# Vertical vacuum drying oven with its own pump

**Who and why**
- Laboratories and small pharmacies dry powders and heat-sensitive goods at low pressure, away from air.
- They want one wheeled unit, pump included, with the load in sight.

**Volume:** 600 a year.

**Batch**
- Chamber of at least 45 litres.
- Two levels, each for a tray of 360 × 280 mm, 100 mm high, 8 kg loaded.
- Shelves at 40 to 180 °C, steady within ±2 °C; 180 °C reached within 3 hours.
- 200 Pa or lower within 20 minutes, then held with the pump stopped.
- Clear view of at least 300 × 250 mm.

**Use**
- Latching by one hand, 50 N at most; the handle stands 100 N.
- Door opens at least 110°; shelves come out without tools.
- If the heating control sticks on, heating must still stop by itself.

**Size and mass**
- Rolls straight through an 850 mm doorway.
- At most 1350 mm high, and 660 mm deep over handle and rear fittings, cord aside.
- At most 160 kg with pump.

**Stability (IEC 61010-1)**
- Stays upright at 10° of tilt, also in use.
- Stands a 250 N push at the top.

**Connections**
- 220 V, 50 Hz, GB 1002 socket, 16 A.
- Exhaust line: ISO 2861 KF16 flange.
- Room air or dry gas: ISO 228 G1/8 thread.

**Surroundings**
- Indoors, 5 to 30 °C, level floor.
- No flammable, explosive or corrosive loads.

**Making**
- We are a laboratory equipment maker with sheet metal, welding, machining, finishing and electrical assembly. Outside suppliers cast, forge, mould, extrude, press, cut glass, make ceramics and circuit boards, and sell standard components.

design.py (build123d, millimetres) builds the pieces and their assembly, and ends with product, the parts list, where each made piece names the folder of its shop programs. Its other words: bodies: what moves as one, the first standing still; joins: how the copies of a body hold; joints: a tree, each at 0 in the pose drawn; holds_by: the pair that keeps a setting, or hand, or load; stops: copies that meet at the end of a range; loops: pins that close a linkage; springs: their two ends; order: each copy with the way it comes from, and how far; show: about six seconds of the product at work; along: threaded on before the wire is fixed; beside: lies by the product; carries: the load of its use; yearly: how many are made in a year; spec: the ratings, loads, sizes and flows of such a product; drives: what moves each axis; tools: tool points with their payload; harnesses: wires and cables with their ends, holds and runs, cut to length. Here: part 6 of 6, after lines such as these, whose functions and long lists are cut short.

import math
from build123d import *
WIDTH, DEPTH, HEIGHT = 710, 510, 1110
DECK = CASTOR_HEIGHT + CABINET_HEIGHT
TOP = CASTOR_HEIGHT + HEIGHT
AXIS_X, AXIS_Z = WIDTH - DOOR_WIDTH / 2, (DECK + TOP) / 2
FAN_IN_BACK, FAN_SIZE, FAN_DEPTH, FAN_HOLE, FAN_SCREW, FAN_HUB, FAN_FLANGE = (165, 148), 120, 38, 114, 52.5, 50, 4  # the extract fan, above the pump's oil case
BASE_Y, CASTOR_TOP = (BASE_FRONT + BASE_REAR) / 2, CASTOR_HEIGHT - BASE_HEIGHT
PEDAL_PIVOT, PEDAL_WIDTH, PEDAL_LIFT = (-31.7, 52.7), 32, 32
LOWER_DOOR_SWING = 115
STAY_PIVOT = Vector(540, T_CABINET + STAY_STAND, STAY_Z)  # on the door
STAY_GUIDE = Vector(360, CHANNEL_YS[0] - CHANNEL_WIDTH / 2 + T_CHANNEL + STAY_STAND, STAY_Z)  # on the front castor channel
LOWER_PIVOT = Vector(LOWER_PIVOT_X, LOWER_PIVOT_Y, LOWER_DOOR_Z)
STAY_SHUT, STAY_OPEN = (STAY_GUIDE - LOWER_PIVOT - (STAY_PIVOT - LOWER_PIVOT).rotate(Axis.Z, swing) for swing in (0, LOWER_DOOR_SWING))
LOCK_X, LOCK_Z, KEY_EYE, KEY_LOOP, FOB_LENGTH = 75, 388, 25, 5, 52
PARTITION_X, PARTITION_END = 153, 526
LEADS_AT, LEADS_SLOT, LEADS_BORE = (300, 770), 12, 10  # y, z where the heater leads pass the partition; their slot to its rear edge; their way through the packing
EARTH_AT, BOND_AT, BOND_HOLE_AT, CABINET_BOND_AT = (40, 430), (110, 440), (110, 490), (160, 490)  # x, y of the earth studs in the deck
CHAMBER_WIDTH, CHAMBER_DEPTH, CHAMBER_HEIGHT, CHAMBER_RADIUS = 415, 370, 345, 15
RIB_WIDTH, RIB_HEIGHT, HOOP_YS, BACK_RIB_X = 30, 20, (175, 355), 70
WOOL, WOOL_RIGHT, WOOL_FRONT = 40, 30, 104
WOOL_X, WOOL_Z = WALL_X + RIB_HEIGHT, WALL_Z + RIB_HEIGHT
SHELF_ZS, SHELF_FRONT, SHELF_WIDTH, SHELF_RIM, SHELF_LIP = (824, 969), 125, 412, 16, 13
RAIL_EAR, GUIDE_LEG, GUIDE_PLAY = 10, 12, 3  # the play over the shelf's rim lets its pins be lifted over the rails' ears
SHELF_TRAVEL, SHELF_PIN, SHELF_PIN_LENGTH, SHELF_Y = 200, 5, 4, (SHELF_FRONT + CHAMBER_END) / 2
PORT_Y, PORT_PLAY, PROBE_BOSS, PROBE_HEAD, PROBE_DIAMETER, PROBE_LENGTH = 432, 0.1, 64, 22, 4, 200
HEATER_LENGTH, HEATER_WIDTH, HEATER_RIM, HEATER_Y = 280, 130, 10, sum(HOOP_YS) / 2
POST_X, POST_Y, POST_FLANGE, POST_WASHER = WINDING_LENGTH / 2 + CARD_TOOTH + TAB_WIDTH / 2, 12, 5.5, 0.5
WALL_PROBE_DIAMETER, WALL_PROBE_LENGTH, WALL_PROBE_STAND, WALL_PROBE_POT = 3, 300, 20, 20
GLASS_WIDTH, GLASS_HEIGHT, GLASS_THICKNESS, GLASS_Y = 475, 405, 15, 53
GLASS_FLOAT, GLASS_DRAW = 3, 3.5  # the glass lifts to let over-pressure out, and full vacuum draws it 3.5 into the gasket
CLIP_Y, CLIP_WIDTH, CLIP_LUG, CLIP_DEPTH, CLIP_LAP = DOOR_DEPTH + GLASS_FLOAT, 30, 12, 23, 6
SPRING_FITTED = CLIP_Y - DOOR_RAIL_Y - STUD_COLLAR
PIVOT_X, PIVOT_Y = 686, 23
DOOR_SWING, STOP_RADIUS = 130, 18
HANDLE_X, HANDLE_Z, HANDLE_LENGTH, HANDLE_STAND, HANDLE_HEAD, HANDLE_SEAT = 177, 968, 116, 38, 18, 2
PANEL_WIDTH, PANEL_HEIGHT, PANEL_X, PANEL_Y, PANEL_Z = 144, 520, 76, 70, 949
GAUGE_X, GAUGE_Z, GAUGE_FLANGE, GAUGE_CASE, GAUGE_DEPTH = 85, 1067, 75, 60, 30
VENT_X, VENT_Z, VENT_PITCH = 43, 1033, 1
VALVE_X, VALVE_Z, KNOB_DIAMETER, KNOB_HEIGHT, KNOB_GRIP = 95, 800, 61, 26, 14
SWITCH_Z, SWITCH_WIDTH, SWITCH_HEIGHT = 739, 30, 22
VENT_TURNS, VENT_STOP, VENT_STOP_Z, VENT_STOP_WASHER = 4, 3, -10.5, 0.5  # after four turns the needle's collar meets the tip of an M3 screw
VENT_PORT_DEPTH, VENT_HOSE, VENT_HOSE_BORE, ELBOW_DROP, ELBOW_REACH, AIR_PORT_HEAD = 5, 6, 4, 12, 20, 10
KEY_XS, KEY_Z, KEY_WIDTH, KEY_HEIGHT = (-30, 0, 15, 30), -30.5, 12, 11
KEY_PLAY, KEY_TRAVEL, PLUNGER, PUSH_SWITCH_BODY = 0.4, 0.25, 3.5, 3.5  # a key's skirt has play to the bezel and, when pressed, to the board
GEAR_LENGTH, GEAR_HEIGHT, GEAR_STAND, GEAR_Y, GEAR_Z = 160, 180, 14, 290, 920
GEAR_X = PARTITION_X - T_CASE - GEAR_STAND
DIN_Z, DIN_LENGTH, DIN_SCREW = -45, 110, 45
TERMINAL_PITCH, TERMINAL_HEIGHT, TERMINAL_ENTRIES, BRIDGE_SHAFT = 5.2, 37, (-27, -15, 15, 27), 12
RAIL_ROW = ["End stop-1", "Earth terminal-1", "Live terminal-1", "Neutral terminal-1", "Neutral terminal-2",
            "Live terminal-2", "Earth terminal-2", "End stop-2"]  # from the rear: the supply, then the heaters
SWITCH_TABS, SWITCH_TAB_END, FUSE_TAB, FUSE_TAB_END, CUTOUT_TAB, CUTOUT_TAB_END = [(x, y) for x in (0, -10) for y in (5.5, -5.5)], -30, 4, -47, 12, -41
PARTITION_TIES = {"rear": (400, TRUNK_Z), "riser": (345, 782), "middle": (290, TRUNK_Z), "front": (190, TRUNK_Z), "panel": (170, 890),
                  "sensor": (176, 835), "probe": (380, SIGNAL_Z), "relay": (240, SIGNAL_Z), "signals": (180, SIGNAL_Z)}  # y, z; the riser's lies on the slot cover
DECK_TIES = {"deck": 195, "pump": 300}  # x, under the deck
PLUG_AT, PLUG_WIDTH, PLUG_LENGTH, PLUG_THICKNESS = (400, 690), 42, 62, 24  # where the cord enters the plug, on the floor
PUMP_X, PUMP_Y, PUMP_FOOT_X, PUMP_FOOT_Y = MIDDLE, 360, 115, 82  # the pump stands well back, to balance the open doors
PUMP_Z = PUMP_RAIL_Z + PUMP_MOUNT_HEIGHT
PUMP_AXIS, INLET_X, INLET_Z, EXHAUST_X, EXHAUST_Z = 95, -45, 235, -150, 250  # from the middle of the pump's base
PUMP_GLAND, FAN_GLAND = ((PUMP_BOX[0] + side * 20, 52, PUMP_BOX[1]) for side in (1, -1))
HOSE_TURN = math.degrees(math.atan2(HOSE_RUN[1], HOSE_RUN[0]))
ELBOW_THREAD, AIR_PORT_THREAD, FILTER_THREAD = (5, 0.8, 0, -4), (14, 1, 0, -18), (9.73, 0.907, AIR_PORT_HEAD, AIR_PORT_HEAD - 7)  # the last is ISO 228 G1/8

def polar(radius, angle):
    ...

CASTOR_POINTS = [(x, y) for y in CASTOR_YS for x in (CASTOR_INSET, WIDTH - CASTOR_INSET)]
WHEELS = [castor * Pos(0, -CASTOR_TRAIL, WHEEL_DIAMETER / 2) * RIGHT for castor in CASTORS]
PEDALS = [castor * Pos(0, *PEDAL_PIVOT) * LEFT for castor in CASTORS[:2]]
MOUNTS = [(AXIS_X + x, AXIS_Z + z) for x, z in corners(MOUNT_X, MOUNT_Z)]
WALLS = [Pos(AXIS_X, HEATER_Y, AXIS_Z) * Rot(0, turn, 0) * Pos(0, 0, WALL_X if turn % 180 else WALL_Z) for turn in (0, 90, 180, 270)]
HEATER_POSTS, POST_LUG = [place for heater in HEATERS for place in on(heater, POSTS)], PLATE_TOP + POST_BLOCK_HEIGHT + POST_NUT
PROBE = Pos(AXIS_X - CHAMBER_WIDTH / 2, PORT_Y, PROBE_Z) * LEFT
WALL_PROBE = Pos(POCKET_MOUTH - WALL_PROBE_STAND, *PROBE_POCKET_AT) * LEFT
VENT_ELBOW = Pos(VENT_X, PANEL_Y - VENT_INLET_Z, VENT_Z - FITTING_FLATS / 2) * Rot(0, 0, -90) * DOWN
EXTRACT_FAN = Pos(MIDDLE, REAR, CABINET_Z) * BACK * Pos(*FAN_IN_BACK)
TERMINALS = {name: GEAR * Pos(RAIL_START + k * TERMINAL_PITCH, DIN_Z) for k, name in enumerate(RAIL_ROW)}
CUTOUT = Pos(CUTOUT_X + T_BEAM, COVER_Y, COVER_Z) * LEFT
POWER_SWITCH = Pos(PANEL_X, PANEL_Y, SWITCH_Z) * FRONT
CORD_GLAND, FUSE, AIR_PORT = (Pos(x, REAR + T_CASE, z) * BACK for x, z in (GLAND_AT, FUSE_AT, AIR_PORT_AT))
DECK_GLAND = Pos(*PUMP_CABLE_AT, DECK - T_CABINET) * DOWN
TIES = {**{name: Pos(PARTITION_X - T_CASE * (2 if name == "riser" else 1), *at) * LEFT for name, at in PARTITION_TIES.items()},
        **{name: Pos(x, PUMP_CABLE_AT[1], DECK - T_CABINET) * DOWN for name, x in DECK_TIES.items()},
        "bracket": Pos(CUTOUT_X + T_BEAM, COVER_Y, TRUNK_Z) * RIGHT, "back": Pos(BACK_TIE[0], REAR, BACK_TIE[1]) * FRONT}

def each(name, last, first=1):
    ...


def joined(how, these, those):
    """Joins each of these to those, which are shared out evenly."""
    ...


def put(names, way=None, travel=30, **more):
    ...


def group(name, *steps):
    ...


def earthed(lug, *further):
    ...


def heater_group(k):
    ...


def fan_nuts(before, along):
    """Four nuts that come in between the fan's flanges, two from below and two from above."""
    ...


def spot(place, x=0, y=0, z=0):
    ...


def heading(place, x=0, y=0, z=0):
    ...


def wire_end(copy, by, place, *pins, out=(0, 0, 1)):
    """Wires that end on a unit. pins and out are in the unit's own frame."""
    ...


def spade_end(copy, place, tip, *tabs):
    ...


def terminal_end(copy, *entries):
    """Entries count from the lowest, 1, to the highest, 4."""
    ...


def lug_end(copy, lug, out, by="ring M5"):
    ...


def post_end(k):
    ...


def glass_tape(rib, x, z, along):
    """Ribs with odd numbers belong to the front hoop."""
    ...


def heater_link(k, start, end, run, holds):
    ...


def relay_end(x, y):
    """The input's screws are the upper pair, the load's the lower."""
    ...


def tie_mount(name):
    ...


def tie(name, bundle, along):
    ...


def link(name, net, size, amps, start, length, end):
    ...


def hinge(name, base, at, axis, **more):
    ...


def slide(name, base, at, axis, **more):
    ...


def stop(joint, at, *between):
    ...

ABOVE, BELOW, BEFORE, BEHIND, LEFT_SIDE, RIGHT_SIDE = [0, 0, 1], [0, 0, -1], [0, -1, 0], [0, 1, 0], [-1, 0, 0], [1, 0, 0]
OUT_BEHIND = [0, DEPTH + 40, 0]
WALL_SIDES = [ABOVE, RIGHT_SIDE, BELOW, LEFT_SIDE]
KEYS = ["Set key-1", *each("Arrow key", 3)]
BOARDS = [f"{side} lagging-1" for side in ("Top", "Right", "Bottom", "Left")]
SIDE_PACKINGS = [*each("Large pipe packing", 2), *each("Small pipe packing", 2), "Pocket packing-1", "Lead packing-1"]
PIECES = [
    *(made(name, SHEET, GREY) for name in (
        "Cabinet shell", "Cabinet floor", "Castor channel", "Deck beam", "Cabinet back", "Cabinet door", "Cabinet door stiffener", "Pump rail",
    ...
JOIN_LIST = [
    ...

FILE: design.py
    *joined("weld", ["Oven front-1", "Oven floor-1", "Partition-1", "Side strip-1"], "Oven shell-1"),
    *joined("weld", ["Hinge post-1", "Keeper plate-1", "Oven floor-1", "Partition-1"], "Oven front-1"),
    *joined("weld", ["Partition-1", *each("Chamber runner", 2), *each("Deck nut", 4)], "Oven floor-1"),
    *joined("glue", each("Foot pad", 4), "Oven floor-1"),  # silicone adhesive, until the bolts are in
    *joined("weld", "Keeper weld nut-1", "Keeper plate-1"),
    *joined("press", each("Hinge post nut", 4), "Hinge post-1"),
    *joined("press", each("Side nut", 4), ["Oven floor-1", "Side strip-1"]),
    *joined("press", "Round cover nut-1", "Side panel-1"),
    *joined("press", each("Oven back nut", 7), "Oven shell-1"),
    *joined("press", ["Oven back nut-8", *each("Earth stud", 2), *each("Bracket stud", 2)], "Oven floor-1"),
    *joined("press", "Earth stud-4", "Oven back-1"),
    *joined("press", each("Panel standoff", 4), "Oven front-1"),
    *joined("press", each("Partition nut", 4) + each("Slot cover nut", 4), "Partition-1"),
    *joined("press", each("Mounting plate nut", 4), "Mounting plate-1"),
    *joined("weld", ["Chamber upper-1", "Chamber back-1", "Chamber rim-1", *each("Long rib", 4, 3), *each("Short rib", 4), *each("Shelf rail", 2), *each("Shelf guide", 2), "Suction pipe-1"], "Chamber lower-1"),
    *joined("weld", ["Chamber back-1", "Chamber rim-1", *each("Long rib", 2), *each("Short rib", 4), *each("Shelf rail", 4, 3), *each("Shelf guide", 4, 3),
                     "Vent pipe-1", "Gauge pipe-1", "Probe boss-1"], "Chamber upper-1"),
    *joined("weld", ["Bulb pocket-1", "Probe pocket-1"], "Heater plate-3"),  # stitched, with a mandrel in the bore
    *joined("press", each("Shelf pin", 4), each("Shelf", 2)),
    *joined("weld", each("Short rib", 4) * 2, each("Long rib", 2) * 2 + each("Long rib", 4, 3) * 2),
    *joined("weld", each("Back rib", 2), "Chamber back-1"),
    *joined("weld", each("Chamber foot", 4), each("Long rib", 4, 3)),
    *joined("weld", each("Foot nut", 4), each("Chamber foot", 4)),
    *joined("weld", each("Heater stud", 16), [f"Chamber {half}-1" for half in ["upper"] * 4 + ["upper", "lower"] * 2 + ["lower"] * 4 + ["lower", "upper"] * 2]),
    *joined("weld", each("Heater tab", 8), each("Heater", 4)),
    *joined("weld", each("Heater post", 8), each("Heater tab", 8)),
    *joined("weld", each("Lagging pin", 2), each("Back rib", 2)),
    *joined("clamp", each("Lagging clip", 2), each("Lagging pin", 2)),
    *joined("press", ["Pocket plug-1", "Probe plug-1"], ["Bulb pocket-1", "Probe pocket-1"]),
    *joined("press", "Wall probe-1", "Probe plug-1"),
    *(join for side in ("Top", "Bottom") for join in joined("tie", each("Lagging band", 2), f"{side} lagging-1")),
    *joined("glue", ["Left lagging-1", "Right lagging-1", "Lagging rope-1"] * 2, ["Top lagging-1", "Bottom lagging-1"]),  # fire cement along the seams, and over each packing
    *joined("glue", each("Foot packing", 4), "Bottom lagging-1"),
    *joined("glue", SIDE_PACKINGS, "Left lagging-1"),
    *joined("glue", each("Post cover", 4), BOARDS),
    *joined("snap", "Door gasket-1", "Chamber rim-1"),
    *joined("weld", each("Door rail", 2) + each("Pivot plate", 2), "Door pan-1"),
    *joined("weld", each("Long reveal", 2) + each("Short reveal", 2), "Door liner-1"),
    *joined("glue", "Pane edging-1", "Door pan-1"),  # bedded in silicone sealant
    *joined("press", each("Liner nut", 8), "Door pan-1"),
    *joined("press", each("Door rail nut", 4), each("Door rail", 2)),
    *joined("press", each("Pivot bush", 2), each("Pivot plate", 2)),
    *joined("weld", each("Door stop pin", 2), each("Pivot plate", 2)),
    *joined("weld", each("Pivot pin", 2), each("Hinge bracket", 2)),
    *joined("weld", "Cam stop-1", "Door pan-1"),
    *joined("glue", each("Clip pad", 4), "Sealing glass-1"),  # silicone adhesive, to glass and clip
    *joined("glue", each("Clip pad", 4), each("Glass clip", 4)),
    *joined("press", "Handle core-1", "Latch spindle-1"),  # the square drives it, and the moulding keeps it on
    *joined("overmould", ["Door handle-1"] * 2, ["Latch spindle-1", "Handle core-1"]),
    *joined("glue", each("Warning label", 3), "Door pan-1"),
    *joined("press", "Valve stop pin-1", "Valve body-1"),
    *joined("overmould", "Valve knob-1", "Knob bush-1"),
    *joined("snap", "Switch body-1", "Control panel-1"),
    *joined("glue", ["Controller fascia-1", "Screen lens-1"], "Controller bezel-1"),
    *joined("press", each("Bezel insert", 4), "Controller bezel-1"),  # knurled, and melted in
    *joined("solder", ["Display-1", "Board header-1", *each("Push switch", 4)], "Display board-1"),
    *joined("press", KEYS, each("Switch plunger", 4)),
    *joined("solder", "Board socket-1", "Power board-1"),
    *joined("snap", RAIL_ROW, "DIN rail-1"),
    *joined("press", "Neutral bridge-1", "Neutral terminal-2"),
    *joined("weld", each("Welded earth stud", 3), ["Chamber lower-1", "Control panel-1", "Side panel-1"]),
    *joined("glue", each("Tie mount", len(TIES)), ["Slot cover-1" if name == "riser" else "Partition-1" for name in PARTITION_TIES]
            + ["Cabinet shell-1"] * len(DECK_TIES) + ["Cut-out bracket-1", "Cabinet back-1"]),
    *joined("clamp", ["Vacuum pump-1", "Inlet trap-1", "Inlet trap-1", "Hose adapter-1"], each("Inlet clamp", 2)),
    *joined("clamp", each("Vacuum hose clip", 2), "Vacuum hose-1"),
    *joined("clamp", each("Exhaust hose clip", 2), "Exhaust hose-1"),
    *joined("press", ["Vacuum pump-1", "Exhaust port-1"], "Exhaust hose-1"),  # both hoses are stretched over barbs by hand
    *joined("press", ["Valve outlet-1", "Hose adapter-1"], "Vacuum hose-1"),
]

# Each weldment is coated after its last weld; handle and valve knob are moulded round their inserts at the steps that put them
ORDER = [
    *(group(f"base rail {k}", put(f"Base rail-{k}"), put([f"Castor nut-{k}", f"Castor nut-{k + 2}"], ABOVE)) for k in (1, 2)),
    group("cabinet floor", put("Cabinet floor-1"), put("@base rail 1", BELOW), put("@base rail 2", BELOW), put("Cabinet back nut-8", BEFORE, 5), put(each("Castor channel", 2), ABOVE), put("Stay bracket-2", ABOVE)),
    *(group(f"pump rail {k}", put(f"Pump rail-{k}"), put([f"Pump rail nut-{k}", f"Pump rail nut-{k + 2}"], BELOW)) for k in (1, 2)),
    put("Cabinet shell-1"),
    put(each("Cabinet back nut", 7), BEFORE), put("Earth stud-3", ABOVE),
    put(each("Deck beam", 2), BELOW, 600),
    put(each("Hinge leaf", 2), path=[[-30, 0, 0], [0, -160, 0]]),
    put("@cabinet floor", BELOW, 50),
    put("@pump rail 1", path=[[0, 0, 60], OUT_BEHIND]),
    put("@pump rail 2", path=[[0, 0, 60], OUT_BEHIND]),
    *(put([f"Castor {part}-{k}" for part in ("stem", "fork", "wheel", "pedal")[:4 if k < 3 else 3]], BELOW) for k in range(1, 5)),

    *(group(f"foot {k}", put(f"Chamber foot-{k}"), put(f"Foot nut-{k}", ABOVE, 70)) for k in range(1, 5)),
    *(group(f"cold end {k}", put(f"Heater tab-{k}"), put(f"Heater post-{k}", heading(post, z=1))) for k, post in enumerate(HEATER_POSTS, 1)),
    group("pocket plate", put("Heater plate-3"), put(["Bulb pocket-1", "Probe pocket-1"], BELOW)),
    *(heater_group(k) for k in range(1, 5)),
    *(group(f"board {k}", put(board), put(f"Post cover-{k}", heading(wall, z=-1))) for k, (board, wall) in enumerate(zip(BOARDS, WALLS), 1)),
    group("chamber",
          put("Chamber lower-1"), put("Chamber upper-1", ABOVE), put(each("Shelf rail", 4) + each("Shelf guide", 4), BEFORE, 380),
          put("Chamber back-1", BEHIND), put("Chamber rim-1", BEFORE),
          put(each("Short rib", 2), RIGHT_SIDE), put(each("Short rib", 4, 3), LEFT_SIDE), put(each("Back rib", 2), BEHIND),
          put(each("Long rib", 2), ABOVE), put(each("Long rib", 4, 3), BELOW),
          put(["Suction pipe-1", "Vent pipe-1", "Gauge pipe-1", "Probe boss-1"], LEFT_SIDE),
          *(put(f"@foot {k}", BELOW) for k in range(1, 5)),
          *(put(each("Heater stud", 4 * k + 4, 4 * k + 1), way) for k, way in enumerate(WALL_SIDES)),
          put(each("Lagging pin", 2), BEHIND), put("Welded earth stud-1", LEFT_SIDE),
          *map(put, ("Long spreader-1", "Short spreader-1", "Long spreader-2", "Short spreader-2"), WALL_SIDES),
          *(put(names, way) for k, way in enumerate(WALL_SIDES, 1)
            for names in (each("Stud bush", 4 * k, 4 * k - 3), f"@heater {k}", each("Heater nut", 4 * k, 4 * k - 3))),
          *earthed("chamber"),
          *(put(each(name, 2 * k, 2 * k - 1), way) for k, way in enumerate(WALL_SIDES, 1) for name in ("Lead washer", "Lead nut")), put("Lagging rope-1", in_place="wound"),
          put("@board 4", path=[[-WOOL - 2, 0, 0], [0, -400, 0]]), put("@board 2", RIGHT_SIDE), put("@board 1", ABOVE), put("@board 3", BELOW, 70),
          *(put(name, in_place="wound") for name in each("Foot packing", 4) + SIDE_PACKINGS),
          put(each("Lagging band", 2), in_place="tied"), put("Back lagging-1", BEHIND, 60), put(each("Lagging clip", 2), BEHIND)),
    group("hinge post", put("Hinge post-1"), put(each("Hinge post nut", 4), BEHIND)),
    group("oven front", put("Oven front-1"), put(each("Panel standoff", 4), BEHIND), put("@hinge post", BEHIND), put("Keeper plate-1", BEHIND), put("Keeper weld nut-1", BEHIND)),
    group("partition", put("Partition-1"), put(each("Partition nut", 4) + each("Slot cover nut", 4), RIGHT_SIDE)),
    group("oven floor", put("Oven floor-1"), put(each("Deck nut", 4) + each("Chamber runner", 2), ABOVE), put(each("Side nut", 2), RIGHT_SIDE), put("Oven back nut-8", BEFORE),
          put(each("Earth stud", 2) + each("Bracket stud", 2), BELOW), put("@partition", ABOVE)),
    group("side strip", put("Side strip-1"), put(each("Side nut", 4, 3), RIGHT_SIDE)),
    group("valve stem", put("Valve stem-1"), put("Stem seal-1", BEFORE, 60), put("Stem seal-2", BEFORE, 60)),
    group("valve", put("Valve body-1"), put("Valve stop pin-1", BEFORE), put("Seat seal-1", BELOW, 40), put("Valve seat-1", BELOW, 40), put("@valve stem", BEHIND, 120),
          put("Valve ball-1", BELOW, 40), put("Valve seat-2", BELOW), put("Seat seal-2", BELOW), put("Outlet seal-1", BELOW), put("Valve outlet-1", BELOW),
          put("Large coupling seal-1", BEHIND), put("Large ferrule-1", BEHIND), put("Large coupling nut-1", BEHIND)),
    group("valve knob", put("Knob bush-1"), put("Valve knob-1", BEFORE)),
    group("vent needle", put("Vent needle-1"), put("Needle seal-1", BEHIND)),
    group("vent", put("Vent body-1"), put("@vent needle", BEFORE, 50), put("Vent stop washer-1", ABOVE), put("Vent stop screw-1", ABOVE)),
    group("display board", put("Display board-1"), put("Display-1", BEFORE), *(put([f"Push switch-{k}", f"Switch plunger-{k}"], BEFORE) for k in range(1, 5)),
          put("Board header-1", BEHIND), put(KEYS, BEFORE)),
    group("power board", put("Power board-1"), put("Board socket-1", BEFORE)),
    group("controller", put("Controller bezel-1"), put(each("Bezel insert", 4), BEHIND), put("Controller fascia-1", BEFORE), put("Screen lens-1", BEFORE),
          put("@display board", BEHIND), put(each("Front spacer", 4), BEHIND),
          put("@power board", BEHIND), put(each("Rear spacer", 4), BEHIND)),
    group("control panel", put("Control panel-1"), put("Welded earth stud-2", BEHIND),
          put(["Gauge case-1", "Gauge dial-1", "Gauge pointer-1", "Gauge lens-1"], BEFORE, 60),
          *(put(f"Gauge {part}-1", BEHIND, 60) for part in ("clamp", "nut", "washer", "union")),
          put("@vent", BEHIND), put("Vent nut-1", BEFORE), put("Vent elbow-1", BELOW), put("Vent knob-1", BEFORE), put("Vent set screw-1", BELOW, 12),
          *(put(each(name, 2), BEHIND) for name in ("Small coupling seal", "Small ferrule", "Small coupling nut")),
          put("@valve", BEHIND, 40), put("Valve nut-1", BEFORE), put("@valve knob", BEFORE), put("Knob set screw-1", LEFT_SIDE),
          put(["Switch body-1", "Switch rocker-1"], BEFORE, 40),
          put("@controller", BEFORE, 60), put("Case gasket-1", BEHIND, 60), put("Controller case-1", BEHIND, 60), put(each("Case screw", 4), BEHIND)),
    group("mounting plate", put("Mounting plate-1"), put(each("Mounting plate nut", 4), RIGHT_SIDE), put(["DIN rail-1", "Heat sink-1"], LEFT_SIDE),
          put(each("DIN rail screw", 2) + each("Heat sink screw", 2), LEFT_SIDE), put("Solid state relay-1", LEFT_SIDE), put(each("Relay screw", 2), LEFT_SIDE),
          *(put(name, LEFT_SIDE) for name in [*RAIL_ROW, "Neutral bridge-1"])),
    group("cut-out", put("Cut-out bracket-1"), put(["Thermal cut-out-1", tie_mount("bracket")], RIGHT_SIDE), put("Cut-out nut-1", LEFT_SIDE)),
    group("oven", put("Oven shell-1"), put(each("Oven back nut", 7), BEFORE), put("@side strip", RIGHT_SIDE), put("@oven front", BEFORE), put("@oven floor", BELOW, 540),
          put(each("Foot pad", 4), path=[[0, 0, 40], OUT_BEHIND]), put("@chamber", BEHIND, 480), put(each("Foot washer", 4), BELOW), put(each("Foot bolt", 4), BELOW, 40),
          put(["Partition grommet-1", "Sensor grommet-1"], LEFT_SIDE), put("Probe washer-1", LEFT_SIDE, 180), put("Probe-1", LEFT_SIDE, 380), put("Probe grommet-1", LEFT_SIDE),
          put("Slot cover-1", BEHIND, 230), put(each("Slot cover screw", 4), LEFT_SIDE),
          put("@control panel", BEFORE, 100), put(each("Panel screw", 4), BEFORE),
          put([*map(tie_mount, PARTITION_TIES)], path=[[-20, 0, 0], [0, 0, -5], [-100, 0, 0], [0, 0, 10], [-50, 0, 0]]), put("@mounting plate", LEFT_SIDE, 160), put(each("Mounting plate screw", 4), LEFT_SIDE, 160),
          put("@cut-out", path=[[0, 0, 50], [-80, 0, 0]]), put(each("Bracket nut", 2), ABOVE),
          put("Probe plug-1", LEFT_SIDE, 180), put("Wall probe-1", LEFT_SIDE, 460),
          put("Cut-out phial-1", LEFT_SIDE, 480), put("Cut-out capillary-1", in_place="threaded"), put("Pocket plug-1", path=[[-50, 0, 0], [0, 0, 12], [-130, 0, 0]])),
    put("@oven", ABOVE, 50),
    put(each("Deck washer", 4), BELOW),
    put(each("Deck bolt", 4), path=[[0, 0, -60], OUT_BEHIND]),
    put(["Hose grommet-1", "Deck grommet-1", "Deck gland-1", *map(tie_mount, DECK_TIES)], BELOW), put("Deck gland nut-1", ABOVE),

    put("Drip tray-1", path=[[0, 0, 30], OUT_BEHIND]),
    put(each("Pump mount", 4), ABOVE),
    put(["Vacuum pump-1", "Pump rotor-1"], path=[[0, 0, 30], OUT_BEHIND]),
    put(each("Pump nut", 2), path=[[0, 0, 20], [0, -200, 0]]), put(each("Pump nut", 4, 3), path=[[0, 0, 20], OUT_BEHIND]),
    group("trap", put(["Inlet trap-1", "Trap lid-1"]), *(put(name, [*polar(-1, HOSE_TURN), 0]) for name in ("Centring ring-2", "Inlet seal-2", "Hose adapter-1")),
          put("Inlet clamp jaw-2", [*polar(1, HOSE_TURN + 90), 0], 60), put("Inlet clamp-2", [*polar(1, HOSE_TURN - 90), 0], 60)),
    put("Centring ring-1", ABOVE), put("Inlet seal-1", ABOVE), put("@trap", path=[[0, 0, 30], OUT_BEHIND]), put("Inlet clamp jaw-1", BEHIND, 350), put("Inlet clamp-1", BEFORE, 250),
    put("Vacuum hose clip-1", path=[[0, 0, -28], [0, 30, 0], [0, 0, 10], [-130, 0, 0]]), put("Vacuum hose clip-2", path=[[*polar(-40, HOSE_TURN), 0], [-80, 0, 0], OUT_BEHIND]), put("Vacuum hose-1", in_place="threaded"),
    put("Exhaust hose-1", BEHIND, 300), put(each("Exhaust hose clip", 2), BEHIND, 300),

    put("Door gasket-1", BEFORE),
    *(group(f"shelf {k}", put(f"Shelf-{k}"), put(each("Shelf pin", 2 * k, 2 * k - 1), ABOVE)) for k in (1, 2)),
    *(put(f"@shelf {k}", path=[[0, -SHELF_TRAVEL, 0], [0, 0, GUIDE_PLAY - 0.5], [0, -250, 0]]) for k in (1, 2)),
    put("Keeper lock nut-1", BEFORE), put("Latch keeper-1", BEFORE, 50),
    *(group(f"door rail {k}", put(f"Door rail-{k}"), put(each("Door rail nut", 2 * k, 2 * k - 1), BEFORE)) for k in (1, 2)),
    group("outer pane", put("Outer pane-1"), put("Pane edging-1", in_place="wound")),
    group("handle", put("Latch spindle-1"), put("Handle core-1", BEFORE), put("Door handle-1", BEFORE)),
    group("liner", put("Door liner-1"), put(each("Long reveal", 2), BEFORE), put(each("Short reveal", 2), BEFORE, 40)),
    group("sealing glass", put("Sealing glass-1"), *(put(each(name, last, last - 1), way) for name in ("Clip pad", "Glass clip") for last, way in ((2, BELOW), (4, ABOVE)))),
    *(group(f"hinge {k}", put(f"Hinge bracket-{k}"), put(f"Pivot pin-{k}", way)) for k, way in ((1, ABOVE), (2, BELOW))),
    *(group(f"pivot plate {k}", put(f"Pivot plate-{k}"), put(f"Door stop pin-{k}", ABOVE)) for k in (1, 2)),
    group("door", put("Door pan-1"), put("Cam stop-1", BEHIND, 50),
          *(put(each("Liner nut", last, first), path=[[0, -10, 0], [x, 0, z], [0, 60, 0]]) for first, last, x, z in ((1, 3, 30, 0), (4, 6, -30, 0), (7, 7, 0, 30), (8, 8, 0, -30))),
          *(put(f"@pivot plate {k}", path=[[0, 0, z], [-20, 0, 0], [0, 60, 0]]) for k, z in ((1, 30), (2, -30))),
          put("@door rail 1", path=[[0, 0, 20], [0, 60, 0]]), put("@door rail 2", path=[[0, 0, -20], [0, 60, 0]]),
          put("Pivot bush-1", BELOW), put("Pivot bush-2", ABOVE),
          put("@outer pane", BEHIND, 60),
          put("Latch bush-1", BEFORE, 70), put("Latch bush nut-1", BEHIND, 70), put(each("Glass stud", 4), BEHIND, 60),
          put("@liner", BEHIND, 40), put(each("Liner screw", 8), BEHIND),
          put("@handle", BEFORE, 90), *(put(name, BEHIND) for name in ("Latch wave washer-1", "Latch cam-1", "Cam washer-1", "Cam nut-1")),
          put(each("Glass spring", 4), BEHIND, 60), put("@sealing glass", BEHIND, 40), put(each("Glass stud washer", 4), BEHIND), put(each("Glass stud nut", 4), BEHIND),
          put(each("Warning label", 3), BEFORE), put("@hinge 1", BELOW), put("@hinge 2", ABOVE)),
    put("@door", BEFORE, 100),
    put("Keeper head-1", path=[[0, -6.5, 0], [-200, 0, 0]]),
    put(each("Hinge bolt washer", 4), path=[[0, -10, 0], [80, 0, 0]]),
    put(each("Hinge bolt", 4), path=[[0, -22, 0], [80, 0, 0]]),

    group("cabinet door", put("Cabinet door-1"), put("Cabinet door stiffener-1", BEHIND), put(each("Hinge knuckle", 2), BEHIND), put("Stay bracket-1", path=[[0, 0, 10], [0, 40, 0]]),
          put(["Lock body-1", "Lock plug-1", "Key-1", "Key tie-1", "Key fob-1"], BEFORE, 40), put("Lock nut-1", BEHIND, 40),
          put("Door stay-1", ABOVE), put("Stay screw-1", ABOVE), put("Stay nut-1", path=[[0, 0, -8.5], [0, 30, 0]])),
    put(each("Door bumper", 2), BEFORE), put(each("Hinge washer", 2), ABOVE),
    put("@cabinet door", BEFORE, 130),
    put(each("Cabinet hinge pin", 2), path=[[0, 0, 38], [-60, 0, 0], OUT_BEHIND]),
    put(each("Hinge clip", 2), LEFT_SIDE, 60),
    put("Stay screw-2", path=[[0, 0, 430], OUT_BEHIND]), put("Stay nut-2", path=[[0, 0, -12], [0, 24, 0], [0, 0, 440], OUT_BEHIND]),
    *(put(name, path=[[0, 30, 0], [10, 0, 0], [0, 0, 60], OUT_BEHIND]) for name in ("Lock tongue-1", "Tongue washer-1", "Tongue screw-1")),

    group("oven back", put("Oven back-1"), put(["Earth stud-4", "Cord gland-1", "Fuse holder-1", "Air port-1"], BEHIND, 60), put([*each("Gland nut", 2), "Air port nut-1"], BEFORE, 60),
          put("Air filter-1", BEHIND)),
    put("@oven back", BEHIND, 60), put(each("Oven back screw", 8), BEHIND), put("Mains plug-1", ABOVE),
    *(step for lug in ("cord", "rail", "to cabinet", "to back", "back", "panel") for step in earthed(lug, [0, 0, 25], [-130, 0, 0])), *earthed("cabinet", [0, 80, 0]),
    group("fan", put(["Fan case-1", "Fan impeller-1"]), put("Fan guard-2", BEFORE), put(each("Fan screw", 8, 5), BEFORE), *fan_nuts(4, 11)),
    group("cabinet back", put("Cabinet back-1"), put(tie_mount("back"), BEFORE), put("Exhaust port-1", BEHIND, 60), put("Exhaust port nut-1", BEFORE, 60),
          put("@fan", BEFORE), put("Fan guard-1", BEHIND), put(each("Fan screw", 4), BEHIND), *fan_nuts(0, -11)),
    put("@cabinet back", BEHIND, 60), put(each("Cabinet back screw", 8), BEHIND),
    group("side panel", put("Side panel-1"), put(["Welded earth stud-3", "Round cover nut-1"], RIGHT_SIDE), *earthed("side"), put("Round cover-1", LEFT_SIDE), put("Round cover screw-1", LEFT_SIDE)),
    put("@side panel", LEFT_SIDE), put(each("Side screw", 4), LEFT_SIDE),  # its earth lug goes under washer and nut as the panel is offered up
]

# The bay is wired through the side opening; mains runs along the foot of the partition, signals above the mounting plate.
WIRED_AFTER = "Mains plug-1"
HEATING_AMPS, PUMP_AMPS, FAN_AMPS, CONTROLLER_AMPS = 6.8, 2.7, 0.05, 0.02
SUPPLY_AMPS = HEATING_AMPS + PUMP_AMPS
BROWN, BLUE, EARTH = (f"1.5 mm2 {colour}" for colour in ("brown", "blue", "green-yellow"))
FAN_X, FAN_Z = GEAR_X - TERMINAL_HEIGHT - 26, GEAR_Z + DIN_Z - 50  # where the looms fan out, before and below the terminals
GAP_X, GAP_Z = AXIS_X - WOOL_X + 5, WOOL_Z - 5  # the heater leads follow the hoops, on the cool side of the air gap
GAP_YS = [y + way * (RIB_WIDTH / 2 + 3.6) for y, way in zip(HOOP_YS, (1, -1))]
LEFT_CORNER, RIGHT_CORNER = ([x, LEADS_AT[0] - 10, AXIS_Z - GAP_Z + 8] for x in (GAP_X + 30, 2 * AXIS_X - GAP_X - 8))
POLES = ("Earth", "Live", "Neutral")
SUPPLY_Y, LOAD_Y = (spot(TERMINALS[name])[1] for name in each("Live terminal", 2))
NEUTRAL_JOINT = spot(FUSE, 25, 15, -80)

POWER_CORD = {
    "name": "Power cord", "after": WIRED_AFTER,
    "ends": {"plug": {"on": "Mains plug-1", "by": "mould", "at": [*PLUG_AT, PLUG_THICKNESS / 2], "out": RIGHT_SIDE},
             "cores": {"by": "strip", "at": spot(CORD_GLAND, -4, 0, -34), "along": [0.3, -1, 0]},
             "fuse": spade_end("Fuse holder-1", FUSE, FUSE_TAB_END, (FUSE_TAB, 0)),
             "loom": {"by": "bullet", "at": NEUTRAL_JOINT, "out": [-1, 1, 0], "mates": "Mains loom.cord"},
             "stud": lug_end("Earth stud-1", "cord", BEHIND)},
    "holds": {"gland": {"by": "Cord gland-1", "at": spot(CORD_GLAND, z=15), "along": BEFORE}},
    "runs": [["plug", 1500, [570, 690, 5], [620, 640, 5], [570, 590, 5], [340, 590, 8], [220, 600, 250], [130, 620, 660], "gland", 50, "cores"],
             ["cores", 70, "fuse"], ["cores", 45, "loom"], ["cores", 120, "stud"]],
    "cables": [{"kind": "3x1.5 cable", "d": 7.8, "from": "plug", "to": "cores", "cores": [["L_IN", "1", "1", "brown", SUPPLY_AMPS], ["N_IN", "2", "2", "blue", SUPPLY_AMPS], ["PE", "3", "3", "green-yellow"]]}],
    "wires": [["L_IN", "cores.1", "fuse.1", BROWN, SUPPLY_AMPS], ["N_IN", "cores.2", "loom.1", BLUE, SUPPLY_AMPS], ["PE", "cores.3", "stud.1", EARTH]]}

MAINS_LOOM = {
    "name": "Mains loom", "after": WIRED_AFTER,
    "ends": {"cord": {"by": "bullet", "at": NEUTRAL_JOINT, "out": [1, -1, 0], "mates": "Power cord.loom"},
             "stud": {**lug_end("Earth stud-1", "rail", RIGHT_SIDE), "after": "Earth nut-1"},
             "fuse": spade_end("Fuse holder-1", FUSE, FUSE_TAB_END, (-FUSE_TAB, 0)),
             "switch": spade_end("Switch body-1", POWER_SWITCH, SWITCH_TAB_END, *SWITCH_TABS),
             **{pole: terminal_end(f"{pole} terminal-1", 1) for pole in POLES}},
    "holds": {**tie("rear", 6.2, BEFORE), **tie("riser", 6.2, ABOVE), **tie("middle", 7.2, BEFORE), **tie("front", 7.2, BEFORE),
              "tee": {"at": spot(TIES["middle"], -30, 0, 9), "along": BEFORE}, "fan": {"at": [FAN_X + 6, SUPPLY_Y, FAN_Z], "along": [-1, 0, 2]}},
    "runs": [["cord", 75, "rear"], ["fuse", 95, "rear"], ["stud", 130, "rear"], ["rear", 82, "tee", 31, "middle", 102, "front", 125, "switch"],
             ["tee", 52, "riser", 100, "fan"], *(["fan", 32, pole] for pole in POLES)],
    "wires": [["L_FUSE", "fuse.1", "switch.1", BROWN, SUPPLY_AMPS], ["N_IN", "cord.1", "switch.2", BLUE, SUPPLY_AMPS],
              ["L", "switch.3", "Live.1", BROWN, SUPPLY_AMPS], ["N", "switch.4", "Neutral.1", BLUE, SUPPLY_AMPS], ["PE", "stud.1", "Earth.1", EARTH]]}

PUMP_CABLE = {
    "name": "Pump cable", "after": WIRED_AFTER,
    "ends": {"motor": wire_end("Vacuum pump-1", "lead", Pos(PUMP_X, PUMP_Y, PUMP_Z), PUMP_GLAND, out=BEHIND),
             "cores": {"by": "strip", "at": [FAN_X - 10, SUPPLY_Y, FAN_Z], "along": [0.3, 0, 1]},
             **{pole: terminal_end(f"{pole} terminal-1", 2) for pole in POLES}},
    "holds": {**tie("pump", 7.8, LEFT_SIDE), **tie("deck", 7.8, LEFT_SIDE), "gland": {"by": "Deck gland-1", "at": spot(DECK_GLAND, z=15), "along": ABOVE}, **tie("bracket", 7.8, BEFORE)},
    "runs": [["motor", 475, "pump", 106, "deck", 190, "gland", 149, "bracket", 120, "cores"], ["cores", 65, "Earth"], ["cores", 52, "Live"], ["cores", 52, "Neutral"]],
    "cables": [{"kind": "3x1.5 cable", "d": 7.8, "from": "motor", "to": "cores", "cores": [["L", "1", "1", "brown", PUMP_AMPS], ["N", "2", "2", "blue", PUMP_AMPS], ["PE", "3", "3", "green-yellow"]]}],
    "wires": [["L", "cores.1", "Live.1", BROWN, PUMP_AMPS], ["N", "cores.2", "Neutral.1", BLUE, PUMP_AMPS], ["PE", "cores.3", "Earth.1", EARTH]]}

FAN_CABLE = {  # from behind the pump's own switch; long enough to stand the back aside
    "name": "Fan cable", "after": WIRED_AFTER,
    "ends": {"motor": wire_end("Vacuum pump-1", "lead", Pos(PUMP_X, PUMP_Y, PUMP_Z), FAN_GLAND, out=BEHIND),
             "fan": wire_end("Fan case-1", "lead", EXTRACT_FAN, ((1 - FAN_SIZE) / 2, 0, -FAN_DEPTH / 2), out=(-1, 0, 0))},
    "holds": tie("back", 6.1, LEFT_SIDE),
    "runs": [["motor", 345, [430, 465, 430], "back", 112, "fan"]],
    "cables": [{"kind": "2x1 cable", "d": 6.1, "from": "motor", "to": "fan", "cores": [["L_PUMP", "1", "1", "brown", FAN_AMPS], ["N", "2", "2", "blue", FAN_AMPS]]}]}

# The leads are nickel under mica and glass braid, good for 450 C, and their lugs are bare nickel.
# The heaters lie in series, so one break stops all four. The floor's comes first from the live end: no current reaches another,
# even to an earth fault, without heating the wall probe and the cut-out's phial.
HEATER_WIRE = "1.5 mm2 nickel mica-glass white"

HEATER_LEADS = {
    "name": "Heater leads", "after": "Heater nut-16",
    "ends": {"first": post_end(6), "last": post_end(4),
             "stud": lug_end("Welded earth stud-1", "chamber", [0, -1, -0.3], "ring M5 nickel"),
             **{pole: {**terminal_end(f"{pole} terminal-2", 1), "after": WIRED_AFTER} for pole in POLES}},
    "holds": {**{f"floor {k}": glass_tape("Long rib-4", AXIS_X + x, -GAP_Z, LEFT_SIDE) for k, x in enumerate((170, 25, -120), 1)},
              "lagging": {"at": [AXIS_X - WOOL_X + 3, *LEADS_AT], "along": LEFT_SIDE},
              "pipe": {"by": "tape", "on": "Suction pipe-1", "at": [VALVE_X + 7.3, LOAD_Y + 2, VALVE_Z + 7.3], "along": [-1, 0, 1], "after": WIRED_AFTER},
              "fan": {"at": [FAN_X + 8, LOAD_Y, FAN_Z], "along": [-1, 0, 1.5]}},
    "runs": [["last", 130, RIGHT_CORNER, "floor 1"], ["floor 1", 145, "floor 2", 145, "floor 3", 125, "lagging"],
             ["first", 100, LEFT_CORNER, "lagging"], ["stud", 38, "lagging"],
             {"via": ["lagging", 113, [PARTITION_X - 5, *LEADS_AT], "pipe", 27, "fan"], "cover": "white braid"},
             *(["fan", 32, pole] for pole in POLES)],
    "wires": [["L_HEAT", "first.1", "Live.1", HEATER_WIRE, HEATING_AMPS], ["N", "last.1", "Neutral.1", HEATER_WIRE, HEATING_AMPS],
              ["PE", "stud.1", "Earth.1", "1.5 mm2 nickel mica-glass green-yellow"]]}

HEATER_LINKS = [  # floor to left wall, left wall to roof, roof to right wall
    heater_link(1, 5, 7, [149, [GAP_X + 10, HEATER_Y - 20, AXIS_Z - GAP_Z + 16], "wall 1", 140, "wall 2", 140, "wall 3", 95],
                {f"wall {k}": glass_tape("Short rib-3", GAP_X, z, ABOVE) for k, z in enumerate((-140, 0, 140), 1)}),
    heater_link(2, 8, 1, [130, [GAP_X + 12, HEATER_Y + POST_Y, AXIS_Z + GAP_Z - 12]], {}),
    heater_link(3, 2, 3, [95, "roof 1", 150, "roof 2", 150, "roof 3", 98, "wall 1", 140, "wall 2", 140, "wall 3", 95],
                {**{f"roof {k}": glass_tape("Long rib-1", AXIS_X + x, GAP_Z, RIGHT_SIDE) for k, x in enumerate((-140, 10, 160), 1)},
                 **{f"wall {k}": glass_tape("Short rib-1", 2 * AXIS_X - GAP_X, z, BELOW) for k, z in enumerate((140, 0, -140), 1)}})]

CONTROLLER_SUPPLY = {
    "name": "Controller supply", "after": WIRED_AFTER,
    "ends": {"controller": {"board": "Power board-1", "ref": "J1"}, "stud": lug_end("Welded earth stud-2", "panel", RIGHT_SIDE),
             **{pole: terminal_end(f"{pole} terminal-1", 3) for pole in POLES}},
    "holds": {"fan": {"at": [FAN_X + 8, GEAR_Y - 20, GEAR_Z + DIN_Z + 10], "along": BEFORE}, **tie("panel", 6.2, BEFORE)},
    "runs": [*([pole, length, "fan"] for pole, length in zip(POLES, (48, 42, 36))), ["fan", 130, "panel", 145, "controller"], ["panel", 140, "stud"]],
    "wires": [["L", "Live.1", "controller.1", BROWN, CONTROLLER_AMPS], ["N", "Neutral.1", "controller.2", BLUE, CONTROLLER_AMPS], ["PE", "Earth.1", "stud.1", EARTH]]}

PT100_CABLE = {"kind": "3x0.25 screened PTFE cable", "d": 3.4, "from": "Pt100", "to": "input"}
SIGNAL_LOOM = {
    "name": "Signal loom", "after": WIRED_AFTER,
    "ends": {"input": {"board": "Power board-1", "ref": "J2", "keyed": "coding peg at pole 1"}, "output": {"board": "Power board-1", "ref": "J3"},
             "Pt100": wire_end("Probe-1", "lead", PROBE, (0, 0, PROBE_BOSS + 1 + PROBE_HEAD)), "plus": relay_end(1, 1), "minus": relay_end(-1, 1)},
    "holds": {**tie("probe", 3.4, BEFORE), **tie("relay", 5, BEFORE), **tie("signals", 5, BEFORE)},
    "runs": [["Pt100", 124, "probe", 142, "relay", 62, "signals", 120, "input"], ["plus", 95, "relay"], ["minus", 115, "relay"], ["signals", 130, "output"]],
    "cables": [{**PT100_CABLE, "cores": [["FORCE", "1", "1", "red", 0.004], ["RTD_P", "2", "2", "red", 0.004], ["RTD_N", "3", "3", "white", 0.004]]}],
    "wires": [["+5V", "output.1", "plus.1", "0.5 mm2 red", 0.012], ["SSR", "output.2", "minus.1", "0.5 mm2 black", 0.012]]}

WALL_PROBE_LEAD = {
    "name": "Wall probe lead", "after": WIRED_AFTER,
    "ends": {"input": {"board": "Power board-1", "ref": "J5", "keyed": "coding peg at pole 3"}, "Pt100": wire_end("Wall probe-1", "lead", WALL_PROBE, (0, 0, WALL_PROBE_POT))},
    "holds": tie("sensor", 3.4, ABOVE),
    "runs": [["Pt100", 135, "sensor", 215, "input"]],
    "cables": [{**PT100_CABLE, "cores": [["FORCE2", "1", "1", "red", 0.004], ["RTD2_P", "2", "2", "red", 0.004], ["RTD2_N", "3", "3", "white", 0.004]]}]}

VENT_LINE = {
    "name": "Vent hose", "after": WIRED_AFTER,
    "ends": {"vent": {"on": "Vent elbow-1", "by": "fitting", "at": spot(VENT_ELBOW, ELBOW_REACH, 0, ELBOW_DROP), "out": BEHIND},
             "port": {"on": "Air port-1", "by": "fitting", "at": spot(AIR_PORT, z=AIR_PORT_THREAD[3]), "out": BEFORE}},
    "runs": [["vent", 398, "port"]],
    "cables": [{"kind": "PTFE hose 6x4", "d": VENT_HOSE, "from": "vent", "to": "port"}]}

CUTOUT_IN, CUTOUT_OUT = (spade_end("Thermal cut-out-1", CUTOUT, CUTOUT_TAB_END, (0, side * CUTOUT_TAB)) for side in (-1, 1))
HARNESSES = [
    POWER_CORD, MAINS_LOOM, PUMP_CABLE, FAN_CABLE, HEATER_LEADS, *HEATER_LINKS, CONTROLLER_SUPPLY, SIGNAL_LOOM, WALL_PROBE_LEAD, VENT_LINE,
    link("Cut-out feed", "L", BROWN, HEATING_AMPS, terminal_end("Live terminal-1", 4), [145], CUTOUT_IN),
    link("Relay feed", "L_SAFE", BROWN, HEATING_AMPS, CUTOUT_OUT, [145], relay_end(-1, -1)),
    link("Heater feed", "L_HEAT", BROWN, HEATING_AMPS, relay_end(1, -1), [44], terminal_end("Live terminal-2", 4)),
    link("Cabinet bond", "PE", EARTH, 0, lug_end("Earth stud-2", "to cabinet", BEHIND), [95, [*BOND_HOLE_AT, DECK]], lug_end("Earth stud-3", "cabinet", LEFT_SIDE)),
    link("Back bond", "PE", EARTH, 0, {**lug_end("Earth stud-2", "to back", [0.4, 1, 0]), "after": "Earth nut-3"}, [120], lug_end("Earth stud-4", "back", RIGHT_SIDE)),
    link("Side bond", "PE", EARTH, 0, terminal_end("Earth terminal-2", 4), [250, [25, 235, 840]], lug_end("Welded earth stud-3", "side", BELOW))]  # long enough to stand the panel aside

UNLATCHED = {"handle": 90}
OPENED = {**UNLATCHED, "door": DOOR_SWING}

product = {
    "name": "Vertical vacuum drying oven",
    "yearly": 600,
    "pieces": {name: piece for entry in PIECES for name, piece in entry.items()},
    "bodies": {
        "frame": ["Cabinet shell-1"],
        "door": ["Door pan-1", "Door liner-1", "Outer pane-1", "Pane edging-1", "Latch bush-1", "Latch bush nut-1", "Cam stop-1", *each("Warning label", 3),
                 *(copy for name in ("Door rail", "Pivot plate", "Pivot bush", "Door stop pin", "Long reveal", "Short reveal") for copy in each(name, 2)),
                 *(copy for name in ("Door rail nut", "Glass stud", "Glass spring", "Glass stud washer", "Glass stud nut") for copy in each(name, 4)),
                 *(copy for name in ("Liner nut", "Liner screw") for copy in each(name, 8))],
        "handle": ["Door handle-1", "Handle core-1", "Latch spindle-1", "Latch wave washer-1", "Latch cam-1", "Cam washer-1", "Cam nut-1"],
        "glass": ["Sealing glass-1", *each("Glass clip", 4), *each("Clip pad", 4)],
        "cabinet door": ["Cabinet door-1", "Cabinet door stiffener-1", *each("Hinge knuckle", 2), "Lock body-1", "Lock nut-1", "Stay bracket-1", "Stay screw-1", "Stay nut-1"],
        "stay": ["Door stay-1"],
        "lock": ["Lock plug-1", "Lock tongue-1", "Tongue washer-1", "Tongue screw-1", "Key-1", "Key tie-1", "Key fob-1"],
        "lower shelf": ["Shelf-1", *each("Shelf pin", 2)],
        "upper shelf": ["Shelf-2", *each("Shelf pin", 4, 3)],
        "vacuum valve": ["Valve stem-1", "Valve ball-1", "Valve knob-1", "Knob bush-1", "Knob set screw-1", *each("Stem seal", 2)],
        "vent": ["Vent needle-1", "Needle seal-1", "Vent knob-1", "Vent set screw-1"],
        "pointer": ["Gauge pointer-1"],
        "power switch": ["Switch rocker-1"],
        **{f"key {k}": [key, f"Switch plunger-{k}"] for k, key in enumerate(KEYS, 1)},
        "pump": ["Pump rotor-1"],
        "fan": ["Fan impeller-1"],
        **{f"swivel {k}": [f"Castor fork-{k}"] for k in range(1, 5)},
        **{f"wheel {k}": [f"Castor wheel-{k}"] for k in range(1, 5)},
        **{f"brake {k}": [f"Castor pedal-{k}"] for k in (1, 2)},
    },
    "beside": ["Mains plug-1"],
    "joins": JOIN_LIST,
    "joints": [
        hinge("door", "frame", (PIVOT_X, PIVOT_Y, AXIS_Z), ABOVE, range=[0, DOOR_SWING], after=UNLATCHED, holds_by=["Latch cam-1", "Keeper head-1"]),
        hinge("handle", "door", (HANDLE_X, 0, HANDLE_Z), BEHIND, range=[0, 90], holds_by=["Latch wave washer-1", "Latch bush-1"]),
        slide("glass", "door", (AXIS_X, GLASS_Y, AXIS_Z), BEHIND, range=[-GLASS_FLOAT, GLASS_DRAW], after=OPENED),  # pressure and vacuum also move it with the door shut
        hinge("cabinet door", "frame", LOWER_PIVOT, ABOVE, range=[0, LOWER_DOOR_SWING], after={"lock": 90}, holds_by=["Lock tongue-1", "Cabinet shell-1"]),
        hinge("stay", "cabinet door", STAY_PIVOT, ABOVE),
        hinge("lock", "cabinet door", (LOCK_X, 0, LOCK_Z), BEHIND, range=[0, 90], holds_by=["Lock plug-1", "Lock body-1"]),
        *(slide(name, "frame", (AXIS_X, SHELF_FRONT, z), BEFORE, range=[0, SHELF_TRAVEL], lifts_off=True, after=OPENED)
          for name, z in zip(("lower shelf", "upper shelf"), SHELF_ZS)),  # lifted over its stop, a shelf comes right out
        hinge("vacuum valve", "frame", (VALVE_X, PANEL_Y, VALVE_Z), BEFORE, range=[0, 90], holds_by=["Stem seal-1", "Valve body-1"]),  # the seats' friction holds it too
        {"name": "vent", "type": "screw", "on": "frame", "moves": "vent", "at": [VENT_X, PANEL_Y, VENT_Z], "axis": BEFORE, "pitch": VENT_PITCH, "range": [0, 360 * VENT_TURNS],
         "holds_by": ["Needle seal-1", "Vent body-1"]},  # two turns open it
        hinge("pointer", "frame", (GAUGE_X, PANEL_Y, GAUGE_Z), BEFORE, range=[0, 270], holds_by="load"),
        hinge("power switch", "frame", (PANEL_X, PANEL_Y + 1, SWITCH_Z), BELOW, range=[0, 18], holds_by=["Switch rocker-1", "Switch body-1"]),
        *(slide(f"key {k}", "frame", (PANEL_X + x, PANEL_Y, AXIS_Z + KEY_Z), BEHIND, range=[0, KEY_TRAVEL], holds_by=[f"Switch plunger-{k}", f"Push switch-{k}"]) for k, x in enumerate(KEY_XS, 1)),
        hinge("pump", "frame", (PUMP_X, PUMP_Y, PUMP_Z + PUMP_AXIS), RIGHT_SIDE),
        hinge("fan", "frame", spot(EXTRACT_FAN, z=-FAN_DEPTH / 2), BEHIND),
        *(hinge(f"swivel {k}", "frame", (*point, CASTOR_TOP), ABOVE) for k, point in enumerate(CASTOR_POINTS, 1)),
        *(hinge(f"wheel {k}", f"swivel {k}", place.position, place.z_axis.direction) for k, place in enumerate(WHEELS, 1)),
        *(hinge(f"brake {k}", f"swivel {k}", place.position, place.z_axis.direction, range=[(1 - k) * PEDAL_LIFT, (2 - k) * PEDAL_LIFT], holds_by=[f"Castor pedal-{k}", f"Castor fork-{k}"]) for k, place in enumerate(PEDALS, 1)),
    ],
    "stops": [
        stop("door", 0, "Sealing glass-1", "Door gasket-1"), stop("door", DOOR_SWING, "Door stop pin-1", "Hinge bracket-1"),
        stop("handle", 0, "Latch cam-1", "Latch keeper-1"), stop("handle", 90, "Latch cam-1", "Cam stop-1"),
        stop("glass", -GLASS_FLOAT, "Glass clip-1", "Door liner-1"), stop("glass", GLASS_DRAW, "Glass clip-1", "Glass stud washer-1"),
        stop("cabinet door", 0, "Cabinet door-1", "Door bumper-1"), stop("cabinet door", LOWER_DOOR_SWING, "Door stay-1", "Stay screw-2"),
        stop("lower shelf", 0, "Shelf-1", "Chamber back-1"), stop("upper shelf", 0, "Shelf-2", "Chamber back-1"),
        stop("lower shelf", SHELF_TRAVEL, "Shelf pin-1", "Shelf rail-1"), stop("upper shelf", SHELF_TRAVEL, "Shelf pin-3", "Shelf rail-3"),
        stop("vacuum valve", 0, "Valve knob-1", "Valve stop pin-1"), stop("vacuum valve", 90, "Valve knob-1", "Valve stop pin-1"),
        stop("vent", 0, "Vent needle-1", "Vent body-1"), stop("vent", 360 * VENT_TURNS, "Vent needle-1", "Vent stop screw-1"),
        *(stop(f"key {k}", at, f"Switch plunger-{k}", f"Push switch-{k}") for k in range(1, 5) for at in (0, KEY_TRAVEL)),
    ],
    "loops": [{"between": ["stay", "frame"], "type": "slot", "at": list(STAY_GUIDE), "axis": ABOVE, "along": list(STAY_SHUT.normalized())}],
    "springs": [{"copy": f"Glass spring-{k}", "from": ["door", [x, CLIP_Y - SPRING_FITTED, z]], "to": ["glass", [x, CLIP_Y, z]]} for k, (x, z) in enumerate(MOUNTS, 1)],
    "drives": [{"joint": "pump", "by": ["Vacuum pump-1", "Pump rotor-1"], "rated": 2.5, "peak": 4.5, "speed": 8400, "brake": False},
               {"joint": "fan", "by": ["Fan case-1", "Fan impeller-1"], "rated": 0.012, "peak": 0.02, "speed": 16200, "brake": False}],
    "tools": [{"on": f"Shelf-{k}", "at": [AXIS_X, SHELF_Y, z], "payload_kg": 10} for k, z in enumerate(SHELF_ZS, 1)],
    "carries": [{"on": [shelf], "newtons": 100} for shelf in each("Shelf", 2)],
    # 220 V 50 Hz, 9.5 A: plug, Power cord, 12 A fuse, Mains loom, two-pole switch, rail terminals.
    # 5 V, 0.6 A and 3.3 V, 0.1 A: made on the power board from the Controller supply, behind a 0.5 A fuse.
    # Heaters, 4 x 55 V 375 W in series, 6.8 A: Cut-out feed, thermal cut-out, Relay feed, solid state relay, Heater feed, Heater leads, Heater links 1 to 3.
    # Pump motor, 370 W, 2.7 A: Pump cable, through the pump's own switch and thermal protector.
    # Extract fan, 6 W: Fan cable, from the pump's terminal box, so that it runs whenever the pump does.
    # Relay input, 5 V, 12 mA, from J3 of the power board, and the chamber's Pt100, to J2: Signal loom.
    # The wall's Pt100, to J5: Wall probe lead. By it the controller holds the heated walls to 265 C at most.
    # Thermal cut-out: its phial in the pocket on the floor heater, by the capillary. Both valves are worked by hand; vacuum holds the glass, and so the door, shut.
    # Earth: the cord's own stud, then the rail for chamber, control panel, pump and Side bond; Cabinet bond and Back bond.
    "harnesses": HARNESSES,
    "order": ORDER,
    "show": [
        {"move": {"handle": 90, "lock": 90}, "seconds": 0.5},
        {"move": {"door": 110, "cabinet door": 100}, "seconds": 1.1},
        {"move": {"lower shelf": SHELF_TRAVEL, "upper shelf": 120}, "seconds": 0.6},
        {"move": {"lower shelf": 0, "upper shelf": 0}, "seconds": 0.6},
        {"move": {"door": 0}, "seconds": 0.9},
        {"move": {"handle": 0, "power switch": 18, "vacuum valve": 90}, "seconds": 0.6},
        {"move": {"pump": 2880, "fan": 5400, "pointer": 265}, "seconds": 1.4, "steady": True},
        {"move": {"vacuum valve": 0, "cabinet door": 0}, "seconds": 0.8},
        {"move": {"vent": 720, "pointer": 0, "lock": 0}, "seconds": 0.7},
    ],
    "spec": {
        "grams": 132000,
        "size": [WIDTH, None, TOP],
        "volts": 220, "watts": 1880, "mbar": 1.33, "range_c": [35, 200], "bake_c": 200, "rpm": 1400,
        "hot": {heater: 320 for heater in each("Heater", 4)},
        "vacuum": ["Chamber lower-1", "Chamber upper-1", "Chamber back-1", "Chamber rim-1", "Sealing glass-1", "Suction pipe-1", "Valve body-1"],
        "wetted": ["Door gasket-1", *each("Shelf", 2), "Probe-1", "Valve ball-1", *each("Valve seat", 2), "Valve outlet-1", "Vacuum hose-1", "Inlet trap-1"],
        "loads": [{"joint": "handle", "newtons": 100}, {"joint": "vacuum valve", "newton_metres": 2}, {"in": "Chamber upper-1", "bar": 1}],  # the bar is the atmosphere's, and presses from outside
        "flows": [
            {"of": "air", "bar": 1, "in": [AXIS_X - CHAMBER_WIDTH / 2 - 2, PORT_Y, VALVE_Z], "out": [PUMP_X + INLET_X, PUMP_Y, PUMP_Z + INLET_Z], "open": {"vacuum valve": 90}, "shut": {"vacuum valve": 0}, "bore": 8},
            {"of": "air", "bar": 1, "in": spot(AIR_PORT), "out": [AXIS_X - CHAMBER_WIDTH / 2 - 2, PORT_Y, VENT_Z], "open": {"vent": 720}, "shut": {"vent": 0}, "bore": 1}],
        "mates": [["Hose adapter-1", "KF25 flange"], ["Exhaust port-1", "KF16 flange"]],
    },
}
